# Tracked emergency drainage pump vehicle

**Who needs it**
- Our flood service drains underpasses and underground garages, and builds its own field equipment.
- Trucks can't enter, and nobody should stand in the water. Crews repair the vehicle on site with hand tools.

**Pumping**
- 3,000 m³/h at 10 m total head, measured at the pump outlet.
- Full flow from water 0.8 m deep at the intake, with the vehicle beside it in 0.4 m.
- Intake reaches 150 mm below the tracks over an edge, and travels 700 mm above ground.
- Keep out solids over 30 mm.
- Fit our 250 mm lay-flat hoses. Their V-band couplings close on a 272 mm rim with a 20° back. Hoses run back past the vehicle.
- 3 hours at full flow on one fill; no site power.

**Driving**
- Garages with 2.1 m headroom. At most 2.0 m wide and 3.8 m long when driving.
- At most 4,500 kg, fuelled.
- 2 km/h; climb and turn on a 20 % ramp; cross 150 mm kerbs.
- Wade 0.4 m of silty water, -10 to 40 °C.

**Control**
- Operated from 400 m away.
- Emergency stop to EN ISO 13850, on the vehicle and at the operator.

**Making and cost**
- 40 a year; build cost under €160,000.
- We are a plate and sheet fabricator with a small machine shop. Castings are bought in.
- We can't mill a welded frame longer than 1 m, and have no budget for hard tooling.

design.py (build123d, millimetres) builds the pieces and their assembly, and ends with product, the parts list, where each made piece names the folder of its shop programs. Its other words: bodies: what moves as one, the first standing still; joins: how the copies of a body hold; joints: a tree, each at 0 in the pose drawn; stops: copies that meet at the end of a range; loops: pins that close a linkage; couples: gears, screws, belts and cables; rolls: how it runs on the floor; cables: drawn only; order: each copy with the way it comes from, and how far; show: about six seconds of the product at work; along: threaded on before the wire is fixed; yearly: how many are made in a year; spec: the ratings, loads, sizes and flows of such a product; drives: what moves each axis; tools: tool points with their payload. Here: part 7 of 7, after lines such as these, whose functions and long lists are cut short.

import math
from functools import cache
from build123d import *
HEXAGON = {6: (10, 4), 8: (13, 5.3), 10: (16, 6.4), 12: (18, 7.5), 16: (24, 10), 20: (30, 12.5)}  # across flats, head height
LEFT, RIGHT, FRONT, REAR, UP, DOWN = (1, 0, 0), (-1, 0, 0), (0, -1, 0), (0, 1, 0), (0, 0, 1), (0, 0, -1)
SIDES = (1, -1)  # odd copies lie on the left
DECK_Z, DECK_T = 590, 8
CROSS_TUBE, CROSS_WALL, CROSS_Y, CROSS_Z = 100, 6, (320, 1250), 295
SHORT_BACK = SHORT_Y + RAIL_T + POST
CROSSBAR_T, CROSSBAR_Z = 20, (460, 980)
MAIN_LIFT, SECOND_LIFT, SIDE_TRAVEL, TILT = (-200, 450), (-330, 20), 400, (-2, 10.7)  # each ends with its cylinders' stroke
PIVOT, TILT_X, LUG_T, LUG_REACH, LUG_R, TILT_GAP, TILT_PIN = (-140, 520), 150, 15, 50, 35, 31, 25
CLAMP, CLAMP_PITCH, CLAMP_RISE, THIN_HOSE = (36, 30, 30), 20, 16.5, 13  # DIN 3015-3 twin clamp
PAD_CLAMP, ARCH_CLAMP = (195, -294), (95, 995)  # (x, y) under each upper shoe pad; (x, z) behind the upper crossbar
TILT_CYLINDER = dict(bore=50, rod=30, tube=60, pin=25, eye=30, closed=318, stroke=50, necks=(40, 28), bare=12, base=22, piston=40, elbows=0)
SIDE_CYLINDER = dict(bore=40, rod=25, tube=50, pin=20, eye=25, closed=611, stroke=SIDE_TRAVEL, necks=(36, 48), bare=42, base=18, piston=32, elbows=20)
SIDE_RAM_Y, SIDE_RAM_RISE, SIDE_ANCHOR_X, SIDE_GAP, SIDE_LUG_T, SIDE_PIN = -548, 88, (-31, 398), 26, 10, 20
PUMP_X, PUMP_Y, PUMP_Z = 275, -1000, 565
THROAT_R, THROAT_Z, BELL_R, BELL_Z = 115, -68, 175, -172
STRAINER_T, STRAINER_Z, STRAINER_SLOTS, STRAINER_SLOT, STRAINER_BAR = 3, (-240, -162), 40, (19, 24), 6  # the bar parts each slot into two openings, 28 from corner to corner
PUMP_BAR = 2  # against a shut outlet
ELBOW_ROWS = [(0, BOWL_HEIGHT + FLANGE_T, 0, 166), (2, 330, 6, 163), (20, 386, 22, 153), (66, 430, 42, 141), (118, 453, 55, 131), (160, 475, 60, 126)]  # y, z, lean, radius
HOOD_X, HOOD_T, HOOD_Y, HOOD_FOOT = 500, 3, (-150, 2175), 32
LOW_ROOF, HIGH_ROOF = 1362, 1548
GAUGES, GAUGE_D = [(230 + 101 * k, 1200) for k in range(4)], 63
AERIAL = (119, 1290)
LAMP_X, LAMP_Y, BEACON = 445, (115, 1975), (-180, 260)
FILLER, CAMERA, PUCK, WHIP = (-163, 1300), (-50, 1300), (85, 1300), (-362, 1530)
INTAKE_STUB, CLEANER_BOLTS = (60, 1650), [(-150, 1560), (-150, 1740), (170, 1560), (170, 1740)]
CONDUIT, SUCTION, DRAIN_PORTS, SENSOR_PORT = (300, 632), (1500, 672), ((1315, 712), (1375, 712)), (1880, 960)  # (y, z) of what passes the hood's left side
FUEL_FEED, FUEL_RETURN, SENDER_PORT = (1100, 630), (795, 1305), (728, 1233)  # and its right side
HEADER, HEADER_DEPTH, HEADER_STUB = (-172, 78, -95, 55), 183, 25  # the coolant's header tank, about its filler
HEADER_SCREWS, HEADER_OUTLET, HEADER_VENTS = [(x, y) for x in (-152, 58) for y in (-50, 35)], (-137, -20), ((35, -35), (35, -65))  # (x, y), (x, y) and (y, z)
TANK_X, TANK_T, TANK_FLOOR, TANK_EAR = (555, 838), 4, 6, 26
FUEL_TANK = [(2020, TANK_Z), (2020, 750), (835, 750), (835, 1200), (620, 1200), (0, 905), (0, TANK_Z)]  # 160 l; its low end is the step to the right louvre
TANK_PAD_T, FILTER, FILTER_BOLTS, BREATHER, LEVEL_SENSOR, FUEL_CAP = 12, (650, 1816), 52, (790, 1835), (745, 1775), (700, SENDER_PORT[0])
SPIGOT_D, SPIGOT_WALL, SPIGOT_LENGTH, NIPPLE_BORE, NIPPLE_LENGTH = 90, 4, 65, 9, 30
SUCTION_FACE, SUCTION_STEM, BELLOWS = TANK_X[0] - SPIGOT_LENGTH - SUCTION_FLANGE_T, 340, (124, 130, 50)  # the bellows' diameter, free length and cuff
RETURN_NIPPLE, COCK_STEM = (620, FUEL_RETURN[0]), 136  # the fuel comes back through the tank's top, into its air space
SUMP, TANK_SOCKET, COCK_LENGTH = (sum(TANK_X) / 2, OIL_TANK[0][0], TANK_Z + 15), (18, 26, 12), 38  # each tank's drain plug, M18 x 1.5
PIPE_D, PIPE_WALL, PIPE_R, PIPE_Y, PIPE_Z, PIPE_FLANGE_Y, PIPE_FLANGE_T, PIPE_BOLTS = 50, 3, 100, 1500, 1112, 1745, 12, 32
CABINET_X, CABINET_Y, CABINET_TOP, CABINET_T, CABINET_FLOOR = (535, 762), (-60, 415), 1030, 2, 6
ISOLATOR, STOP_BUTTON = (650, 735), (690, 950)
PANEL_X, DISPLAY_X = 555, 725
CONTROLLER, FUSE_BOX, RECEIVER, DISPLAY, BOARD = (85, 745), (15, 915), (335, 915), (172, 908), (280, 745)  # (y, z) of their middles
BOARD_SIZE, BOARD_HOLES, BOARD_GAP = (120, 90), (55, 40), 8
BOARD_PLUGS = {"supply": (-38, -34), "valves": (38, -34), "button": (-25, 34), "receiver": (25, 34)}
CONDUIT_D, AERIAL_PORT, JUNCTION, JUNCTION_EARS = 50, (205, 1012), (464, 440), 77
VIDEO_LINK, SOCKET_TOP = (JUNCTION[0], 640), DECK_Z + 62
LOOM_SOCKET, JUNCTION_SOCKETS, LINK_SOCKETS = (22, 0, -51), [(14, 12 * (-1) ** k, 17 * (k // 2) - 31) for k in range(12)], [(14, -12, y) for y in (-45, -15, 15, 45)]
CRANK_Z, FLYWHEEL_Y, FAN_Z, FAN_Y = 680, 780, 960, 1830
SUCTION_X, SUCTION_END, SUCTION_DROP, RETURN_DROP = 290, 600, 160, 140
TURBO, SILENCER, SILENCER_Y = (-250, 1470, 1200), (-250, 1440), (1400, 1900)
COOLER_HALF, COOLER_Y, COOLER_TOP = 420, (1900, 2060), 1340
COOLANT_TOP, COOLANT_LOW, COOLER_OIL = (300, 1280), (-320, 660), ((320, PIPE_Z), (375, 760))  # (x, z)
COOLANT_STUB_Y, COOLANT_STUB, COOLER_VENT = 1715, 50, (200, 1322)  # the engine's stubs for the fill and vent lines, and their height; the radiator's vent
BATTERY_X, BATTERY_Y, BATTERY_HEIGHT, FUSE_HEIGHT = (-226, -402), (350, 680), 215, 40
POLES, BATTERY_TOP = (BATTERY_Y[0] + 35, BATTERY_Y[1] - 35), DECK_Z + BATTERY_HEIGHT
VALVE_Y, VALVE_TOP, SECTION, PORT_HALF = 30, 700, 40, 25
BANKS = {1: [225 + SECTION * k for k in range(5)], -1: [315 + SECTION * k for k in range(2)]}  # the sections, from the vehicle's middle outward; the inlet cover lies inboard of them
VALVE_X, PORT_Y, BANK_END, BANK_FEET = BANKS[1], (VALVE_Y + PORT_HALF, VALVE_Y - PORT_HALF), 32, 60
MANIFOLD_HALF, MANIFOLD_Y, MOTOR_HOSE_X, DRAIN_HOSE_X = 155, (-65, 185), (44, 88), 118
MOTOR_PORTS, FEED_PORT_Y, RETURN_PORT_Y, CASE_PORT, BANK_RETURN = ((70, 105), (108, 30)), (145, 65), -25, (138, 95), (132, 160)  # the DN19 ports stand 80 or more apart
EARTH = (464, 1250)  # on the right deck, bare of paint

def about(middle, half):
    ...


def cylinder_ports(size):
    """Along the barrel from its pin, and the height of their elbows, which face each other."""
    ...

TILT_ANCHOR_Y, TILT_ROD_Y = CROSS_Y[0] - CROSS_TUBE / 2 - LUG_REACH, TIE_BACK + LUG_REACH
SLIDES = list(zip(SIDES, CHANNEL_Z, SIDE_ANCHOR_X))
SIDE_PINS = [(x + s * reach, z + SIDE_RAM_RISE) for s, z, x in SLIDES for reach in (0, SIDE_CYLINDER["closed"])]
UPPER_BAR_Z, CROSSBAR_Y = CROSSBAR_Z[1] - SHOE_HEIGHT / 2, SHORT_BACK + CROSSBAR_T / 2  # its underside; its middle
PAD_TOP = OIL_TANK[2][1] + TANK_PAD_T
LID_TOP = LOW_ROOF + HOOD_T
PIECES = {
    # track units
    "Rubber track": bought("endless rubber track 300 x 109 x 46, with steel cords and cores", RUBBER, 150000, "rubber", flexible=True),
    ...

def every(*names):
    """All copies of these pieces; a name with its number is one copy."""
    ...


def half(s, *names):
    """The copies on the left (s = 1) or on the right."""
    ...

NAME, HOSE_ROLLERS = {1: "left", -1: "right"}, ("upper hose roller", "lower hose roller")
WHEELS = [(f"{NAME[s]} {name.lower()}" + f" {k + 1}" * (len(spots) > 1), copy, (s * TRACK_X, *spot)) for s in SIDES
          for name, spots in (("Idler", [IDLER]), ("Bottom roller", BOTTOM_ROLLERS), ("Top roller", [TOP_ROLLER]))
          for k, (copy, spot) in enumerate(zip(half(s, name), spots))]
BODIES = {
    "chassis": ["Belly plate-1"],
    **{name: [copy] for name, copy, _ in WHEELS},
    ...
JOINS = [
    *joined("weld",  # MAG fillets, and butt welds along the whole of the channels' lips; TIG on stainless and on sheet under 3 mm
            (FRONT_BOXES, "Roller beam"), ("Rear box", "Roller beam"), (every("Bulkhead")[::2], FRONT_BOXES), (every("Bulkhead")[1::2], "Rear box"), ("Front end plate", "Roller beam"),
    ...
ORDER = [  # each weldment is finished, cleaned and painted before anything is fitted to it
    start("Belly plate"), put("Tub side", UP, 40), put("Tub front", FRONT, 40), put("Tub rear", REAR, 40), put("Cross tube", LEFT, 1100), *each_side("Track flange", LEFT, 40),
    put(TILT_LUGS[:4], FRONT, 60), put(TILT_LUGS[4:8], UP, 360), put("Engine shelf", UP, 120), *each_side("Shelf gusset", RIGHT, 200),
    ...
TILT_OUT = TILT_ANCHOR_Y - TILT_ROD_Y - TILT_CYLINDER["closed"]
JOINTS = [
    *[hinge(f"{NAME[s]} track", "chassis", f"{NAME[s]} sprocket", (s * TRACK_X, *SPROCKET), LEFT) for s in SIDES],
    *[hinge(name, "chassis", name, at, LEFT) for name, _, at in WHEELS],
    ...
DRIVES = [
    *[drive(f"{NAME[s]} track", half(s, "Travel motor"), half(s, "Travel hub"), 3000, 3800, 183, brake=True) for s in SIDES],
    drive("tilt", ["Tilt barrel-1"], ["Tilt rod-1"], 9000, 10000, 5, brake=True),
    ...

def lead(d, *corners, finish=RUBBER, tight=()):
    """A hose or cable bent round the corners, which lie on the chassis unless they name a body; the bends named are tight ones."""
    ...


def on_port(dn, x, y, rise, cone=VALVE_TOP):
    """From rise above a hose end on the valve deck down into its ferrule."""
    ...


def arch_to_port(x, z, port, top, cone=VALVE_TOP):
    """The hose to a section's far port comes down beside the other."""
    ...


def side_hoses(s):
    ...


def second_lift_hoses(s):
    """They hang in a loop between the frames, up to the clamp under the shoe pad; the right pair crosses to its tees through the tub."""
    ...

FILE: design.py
def slide_hoses(s, z, anchor):
    """The upper pair loops in front of the short frame and arches over it; the lower pair passes between the channels and loops inside it."""
    *ports, high = cylinder_ports(SIDE_CYLINDER)
    hoses, frame, level = [], "short frame", z + SIDE_RAM_RISE + high
    for far, (along, way) in enumerate(zip(ports, SIDES)):
        port, step = anchor + s * (along + way * SIDE_CYLINDER["elbows"]), way * CLAMP_PITCH / 2
        valve = (s * BANKS[s][0], PORT_Y[far])
        if s > 0:
            turn, y, x, back = port + way * 50, -460 - step, ARCH_CLAMP[0] - step, SHORT_BACK + CROSSBAR_T + CLAMP_RISE
            middle = [("carriage", turn, SIDE_RAM_Y, level), ("carriage", turn if way > 0 else 110, y, 795), ("carriage", -340, y, 795), (frame, -340, y, 1020 - step), (frame, -90, -415 - step, 1132 - step),
                      (frame, x - 40, back - 55 - step, 1138 - step), (frame, x, back, 1110 - step), (frame, x, back, 935), (frame, x, -215, 935), *arch_to_port(x, 965, valve, 1200 + 30 * far)]
        else:
            turn, y, x = step - 8, -389 + 0.9 * step, -110 + 1.5 * step
            middle = [("carriage", turn, SIDE_RAM_Y, level), ("carriage", turn, -460, level), ("carriage", x, y, level), ("carriage", x, y, 350), (frame, -step, y, 350), (frame, -step, y, CLAMP_Z), (frame, -step, -298, CLAMP_Z),
                      (frame, -step, -230, CLAMP_Z), *arch_to_port(-60 - step, 965, valve, 1230 + 30 * far)]
        hoses.append(lead(THIN_HOSE, ("carriage", port, SIDE_RAM_Y, level), *middle))
    return hoses


def on_header(x, y, z):
    return FILLER[0] + x, FILLER[1] + y, HIGH_ROOF + z


def plugged(box, socket, z):
    """Up from a socket of a box on the deck."""
    x, y = box[0] + socket[1], box[1] + socket[2]
    return [(x, y, SOCKET_TOP), (x, y, z)]


def from_junction(d, k, *corners):
    return lead(d, *plugged(JUNCTION, JUNCTION_SOCKETS[k], min(corners[0][2], 1000 + 8 * k)), *corners, finish="black plastic")


def from_link(k, *corners):
    return lead(6, *plugged(VIDEO_LINK, LINK_SOCKETS[k], 1240 - 20 * k), (400, 780 + 30 * k, 1280 - 10 * k), *corners, finish="black plastic")


def from_board(plug, out, *corners):
    y, z = BOARD[0] + BOARD_PLUGS[plug][0], BOARD[1] + BOARD_PLUGS[plug][1]
    return lead(6, (PANEL_X + BOARD_GAP + 1.6, y, z), (out, y, z), *corners, finish="grey plastic")


def to_controller(y, z):
    return [(PANEL_X + 22, y, z), (PANEL_X + 22, y, CONTROLLER[1] - 69)]


STUD_END, CLAMP_Z, OIL_PUMP_TOP = 14, UPPER_BAR_Z - CLAMP_RISE, CRANK_Z + 85
# The 32 mm hoses are DN19 compact spiral (ISO 18752, 350 bar, least radius 120), the 13 mm ones DN6 compact braid (225 bar, least radius 40).
# Both cylinders of each lift and of the tilt are teed to one valve section.
# Away from the valve deck and the pump motors, hoses end on their ports without fittings; ties and spiral guards are left off
HOSES = [
    *[hose for s in SIDES for hose in side_hoses(s) + second_lift_hoses(s)], *[hose for row in SLIDES for hose in slide_hoses(*row)],
    lead(102, (SUCTION_X, SUCTION[0] - SUCTION_DROP - BELLOWS[1], SUCTION[1]), (SUCTION_X, SUCTION_END, SUCTION[1])),
    *[lead(32, (0, y, CRANK_Z + 105), (0, y, CRANK_Z + 105 + rise), *on_port(19, 0, port, rise)) for y, rise, port in zip((390, 585), (125, 175), FEED_PORT_Y)],  # piston pumps to manifold
    lead(48, *on_port(38, 0, RETURN_PORT_Y, 240)[::-1], (0, 560, 1040), (COOLER_OIL[1][0], 560, 1040), *[(COOLER_OIL[1][0], y, COOLER_OIL[1][1]) for y in (1000, COOLER_Y[0] - 30)]),  # return
    lead(48, (COOLER_OIL[0][0], COOLER_Y[0] - 30, PIPE_Z), (COOLER_OIL[0][0], PIPE_Y + RETURN_DROP, PIPE_Z)),
    lead(28, (45, 545, OIL_PUMP_TOP), (45, 545, 860), (330, 545, 860), (356, 850, 690), (356, *DRAIN_PORTS[1]), (TANK_X[0] - NIPPLE_LENGTH, *DRAIN_PORTS[1])),  # the oil pumps' case drain, DN20
    lead(28, (MANIFOLD_HALF, 163, 664), (418, 163, 664), (418, 600, 690), (390, 900, 700), (390, *DRAIN_PORTS[0]), (TANK_X[0] - NIPPLE_LENGTH, *DRAIN_PORTS[0]), tight=(0, 3)),  # the motors' case drains, DN20
    *[lead(5, (HOOD_X - 50, y, z), (400, y, z), (x, to, 1130), (x, to, low))
      for (y, z), (x, to, low) in zip(GAUGES, ((VALVE_X[-1] + BANK_END, VALVE_Y, VALVE_TOP - 21), (-45, 450, OIL_PUMP_TOP), (45, 650, OIL_PUMP_TOP)))],
    lead(5, (HOOD_X - 50, *GAUGES[3]), (-381, *GAUGES[3]), (-381, VALVE_Y, 1130), (-381, VALVE_Y, VALVE_TOP - 21)),
    *[lead(48, (x, FLYWHEEL_Y + 960, z), (x, COOLER_Y[0] - 30, z)) for x, z in (COOLANT_TOP, COOLANT_LOW)],
    lead(33, on_header(*HEADER_OUTLET, -HEADER_DEPTH - HEADER_STUB), on_header(*HEADER_OUTLET, -430), (-400, 1460, 920), (COOLANT_LOW[0], COOLANT_STUB_Y, 840),
         (COOLANT_LOW[0], COOLANT_STUB_Y, COOLANT_LOW[1] + COOLANT_STUB)),  # the fill line falls all the way to the water pump's inlet
    *[lead(12, *source, (source[-1][0], FILLER[1] + y, HIGH_ROOF + z - 20), on_header(HEADER[1] + 100, y, z), on_header(HEADER[1] + HEADER_STUB, y, z)) for (y, z), source in zip(HEADER_VENTS, (
        [(COOLER_VENT[0], COOLER_Y[0] - out, COOLER_VENT[1]) for out in (30, 90)],
        [(COOLANT_TOP[0], COOLANT_STUB_Y, COOLANT_TOP[1] + COOLANT_STUB + rise) for rise in (0, 60)]))],  # the vent lines rise all the way from radiator and engine
    lead(92, (*INTAKE_STUB, TURBO[2] + 140), (*INTAKE_STUB, HIGH_ROOF - 30)),
    lead(16, (TANK_SOCKET[2] + COCK_LENGTH - TANK_X[0], *FUEL_FEED), (-370, *FUEL_FEED), (-370, 1210, 860), (-252, 1210, 860)),  # fuel feed
    lead(16, (-RETURN_NIPPLE[0], FUEL_RETURN[0], FUEL_TANK[3][1] + NIPPLE_LENGTH), (-RETURN_NIPPLE[0], *FUEL_RETURN), (-410, *FUEL_RETURN), (-410, 860, 950), (-330, 1340, 880), (-252, 1340, 880)),  # fuel return
]

# Supply: two 12 V 100 Ah batteries in series and the engine's 24 V 70 A alternator. A 300 A fuse sits on the plus pole.
# The minus pole goes to the engine block, which is strapped to the frame (50 mm2), and by a lead of its own (6 mm2) to the minus bar in the fuse box.
# From the isolator (250 A, 1,000 A for cranking) run two rails:
#   starter rail, 24 V, 400 A while cranking, 50 mm2;
#   control rail, 24 V, 30 A main fuse, 6 mm2: controller, display and receiver 3 A; lamps, beacon, camera and video link 5 A; stop relay board 10 A.
# The board's two relays, both held through the stop button and the receiver's stop contacts in series, feed the controller's valve outputs and the engine's run input:
# when either drops, the valves centre, the pumps unload, the track brakes set and the engine stops.
# The controller's outputs (2 A each) reach the seven valve sections (two slides, two lifts, tilt, two tracks) and the manifold's two pump valves
# through the main loom and the junction box; so do the pressure, level, temperature and fuel sensors and the engine's CAN line. The axes have no encoders.
# The main loom has 41 cores: 16 coil lines, 6 returns, 9 for the sensors, 5 for CAN and engine, 5 for lamps and video link.
# Camera, whip and puck aerial plug into the video link. Each lead ends in a keyed plug; those under the lid have slack to lift it and pull them.
LOOM = [
    lead(14, *[(BATTERY_X[k], POLES[0], BATTERY_TOP + rise) for k, rise in ((0, 0), (0, 60), (1, 60), (1, 0))], finish="red plastic"),
    lead(14, (BATTERY_X[0], POLES[1], BATTERY_TOP + FUSE_HEIGHT), (BATTERY_X[0], POLES[1], 900), (-100, 715, 900), (260, 715, 930), (385, 400, 800), (385, 400, 622), (385, 291, 622), (625, 291, 622),
         (636, 70, ISOLATOR[1]), (636, 0, ISOLATOR[1]), finish="red plastic"),
    lead(14, (664, 0, ISOLATOR[1]), (664, 70, ISOLATOR[1]), (655, 309, 622), (410, 309, 622), (390, 470, 545), (-340, 620, 545), (-340, 755, 545), (-340, 755, 660), (-340, 1000, 660), (-270, 1000, 660), finish="red plastic"),
    lead(14, (BATTERY_X[1], POLES[1], BATTERY_TOP), (BATTERY_X[1], POLES[1], 870), (-330, 830, 870), (-330, 830, 740), (-217, 830, 740), finish="black plastic"),
    lead(14, (-165, EARTH[1], 660), (-EARTH[0], EARTH[1], 660), (-EARTH[0], EARTH[1], DECK_Z + HEXAGON[8][1]), finish="black plastic"),

    lead(8, (BATTERY_X[1], POLES[1] + 9, BATTERY_TOP - 6), (BATTERY_X[1], 735, BATTERY_TOP - 6), (-200, 735, 940), (280, 735, 960), (362, 380, 830), (362, 380, 639), (385, 313, 639), (690, 313, 639),
         (690, -10, 830), (570, -10, 830), (570, -10, FUSE_BOX[1] - 52), finish="black plastic"),
    lead(8, (ISOLATOR[0], 0, 757), (ISOLATOR[0], 35, 757), (640, 25, 830), (580, 0, 830), (580, 0, FUSE_BOX[1] - 52), finish="red plastic"),
    lead(6, (585, 16, FUSE_BOX[1] - 52), (585, 16, 838), (618, 56, 815), (618, 56, 645), *to_controller(56, 645), finish="grey plastic"),
    from_board("supply", 620, (620, 150, 822), (585, 32, 822), (585, 32, FUSE_BOX[1] - 52)),
    from_board("valves", 612, (612, 200, 662), *to_controller(114, 652)),
    from_board("button", 640, (STOP_BUTTON[0], 300, STOP_BUTTON[1]), (STOP_BUTTON[0], CABINET_Y[1] - 47, STOP_BUTTON[1])),
    from_board("receiver", 625, (625, 318, 825), (585, 318, 825), (585, 318, RECEIVER[1] - 52)),
    lead(6, (585, 352, RECEIVER[1] - 52), (585, 352, 835), (650, 352, 815), (650, 102, 648), *to_controller(102, 648), finish="grey plastic"),
    lead(6, (DISPLAY_X + 15, DISPLAY[0], DISPLAY[1] - 74), (DISPLAY_X + 15, DISPLAY[0], 780), (700, 90, 642), *to_controller(90, 642), finish="grey plastic"),
    lead(3, (585, 318, RECEIVER[1] + 52), (585, 318, AERIAL_PORT[1]), (585, *AERIAL_PORT), (530, *AERIAL_PORT), (510, *AERIAL_PORT), (510, 212, 1080), (508, 166, 1150), (508, 135, 1225), (506, 128, AERIAL[1] - 37)),
    lead(16, *to_controller(72, 620)[::-1], (585, 296, 640), (450, 296, 640), (460, 280, 760), *plugged(JUNCTION, LOOM_SOCKET, 760)[::-1], finish="black plastic"),
    from_junction(10, 1, (415, 330, 730), (440, 190, 730), (465, 100, 635), (VALVE_X[-1] + 17, 100, 635)),
    from_junction(8, 3, (200, 440, 750), (190, 215, 650), (85, 215, 650), (85, MANIFOLD_Y[1], 650)),
    from_junction(10, 5, (330, 480, 770), (250, 315, 810), (-420, 315, 810), (-420, 100, 635), (-372, 100, 635)),
    from_junction(10, 9, (425, 560, 865), (425, 1150, 865), (250, 1150, 865)),
    *[from_junction(6, k, *[(x, at, 1085 + 5 * k) for at in (via, y)], (x, y, LID_TOP - STUD_END)) for k, via, (x, y) in zip((0, 2, 4), (300, 480, 500), ((LAMP_X, LAMP_Y[0]), BEACON, (-LAMP_X, LAMP_Y[0])))],
    *[from_junction(6, k, (300, 700, 1220 + 8 * k), (x, 1120, 1320), (x, 1280, 1490), (x, LAMP_Y[1], 1490), (x, LAMP_Y[1], HIGH_ROOF - STUD_END)) for k, x in zip((6, 8), about(0, LAMP_X))],
    from_junction(6, 11, *plugged(VIDEO_LINK, LINK_SOCKETS[0], 720)[::-1]),
    from_link(1, (WHIP[0], 1120, 1300), (WHIP[0], 1280, 1490), (*WHIP, 1490), (*WHIP, HIGH_ROOF - STUD_END)),
    *[from_link(k, (x, 1120, 1300), (x, y, 1440), (x, y, HIGH_ROOF - STUD_END)) for k, (x, y) in zip((2, 3), (CAMERA, PUCK))],
    from_junction(5, 7, (380, 600, 1140), (250, *SENDER_PORT), (46 - FUEL_CAP[0], *SENDER_PORT)),
    from_junction(5, 10, (478, 1700, 770), (470, *SENSOR_PORT), (530, *SENSOR_PORT), (530, 1935, 1045), (735, 1935, 1060), (735, 1850, 1110), (*LEVEL_SENSOR, 1110), (*LEVEL_SENSOR, PAD_TOP + 42)),
]

product = {
    "name": "Tracked emergency drainage pump vehicle",
    "yearly": 40,
    "pieces": PIECES,
    "bodies": BODIES,
    "joins": JOINS,
    "joints": JOINTS,
    "loops": [{"between": [f"{NAME[s]} tilt rod", "portal"], "at": [s * TILT_X, TILT_ROD_Y, CROSS_Z], "axis": list(LEFT)} for s in SIDES]
    + [{"between": [f"{NAME[s]} side rod", f"{NAME[s]} slide"], "at": [x, SIDE_RAM_Y, z], "axis": list(REAR)} for s, (x, z) in zip(SIDES, SIDE_PINS[1::2])],
    "stops": [{"joint": f"{NAME[s]} tilt rod", "at": end - TILT_OUT, "between": half(s, "Tilt rod", "Tilt barrel")} for s in SIDES for end in (0, TILT_CYLINDER["stroke"])],
    "couples": [{"follows": name, "drive": f"{NAME[s]} track", "between": [copy, *half(s, "Sprocket")], "belt": half(s, "Rubber track")[0]} for s in SIDES for name, copy, at in WHEELS if at[0] * s > 0],
    "rolls": {"along": list(FRONT), "wheels": [[f"{NAME[s]} track", *half(s, "Rubber track")] for s in SIDES]},
    "drives": DRIVES,
    "tools": [{"on": half(s, "Intake")[0], "at": [s * PUMP_X, PUMP_Y, PUMP_Z + STRAINER_Z[0]], "payload_kg": 100} for s in SIDES],  # the water in a pump and its hose's end
    "cables": HOSES + LOOM,
    "order": ORDER,
    "show": [
        {"move": {"roll": 700}, "seconds": 1.5},
        {"move": {"main lift": 300, "tilt": 6}, "seconds": 1},
        {"move": {"left slide": SIDE_TRAVEL, "right slide": SIDE_TRAVEL}, "seconds": 1},
        {"move": {"main lift": -20, "second lift": -190, "tilt": 0}, "seconds": 1.5},
        {"move": {"left impeller": -2160, "right impeller": -2160}, "seconds": 1.5, "steady": True},
    ],
    "spec": {
        "grams": 3300000,
        "volts": 24,
        "loads": [{"in": copy, "bar": PUMP_BAR} for copy in every("Bowl", "Elbow")],
        "flows": [{"of": "water", "bar": PUMP_BAR, "in": [s * PUMP_X, PUMP_Y, PUMP_Z + BELL_Z], "out": [s * PUMP_X, PUMP_Y + ELBOW_ROWS[-1][0], PUMP_Z + ELBOW_ROWS[-1][1]], "bore": STRAINER_SLOT[0]} for s in SIDES],
    },
}
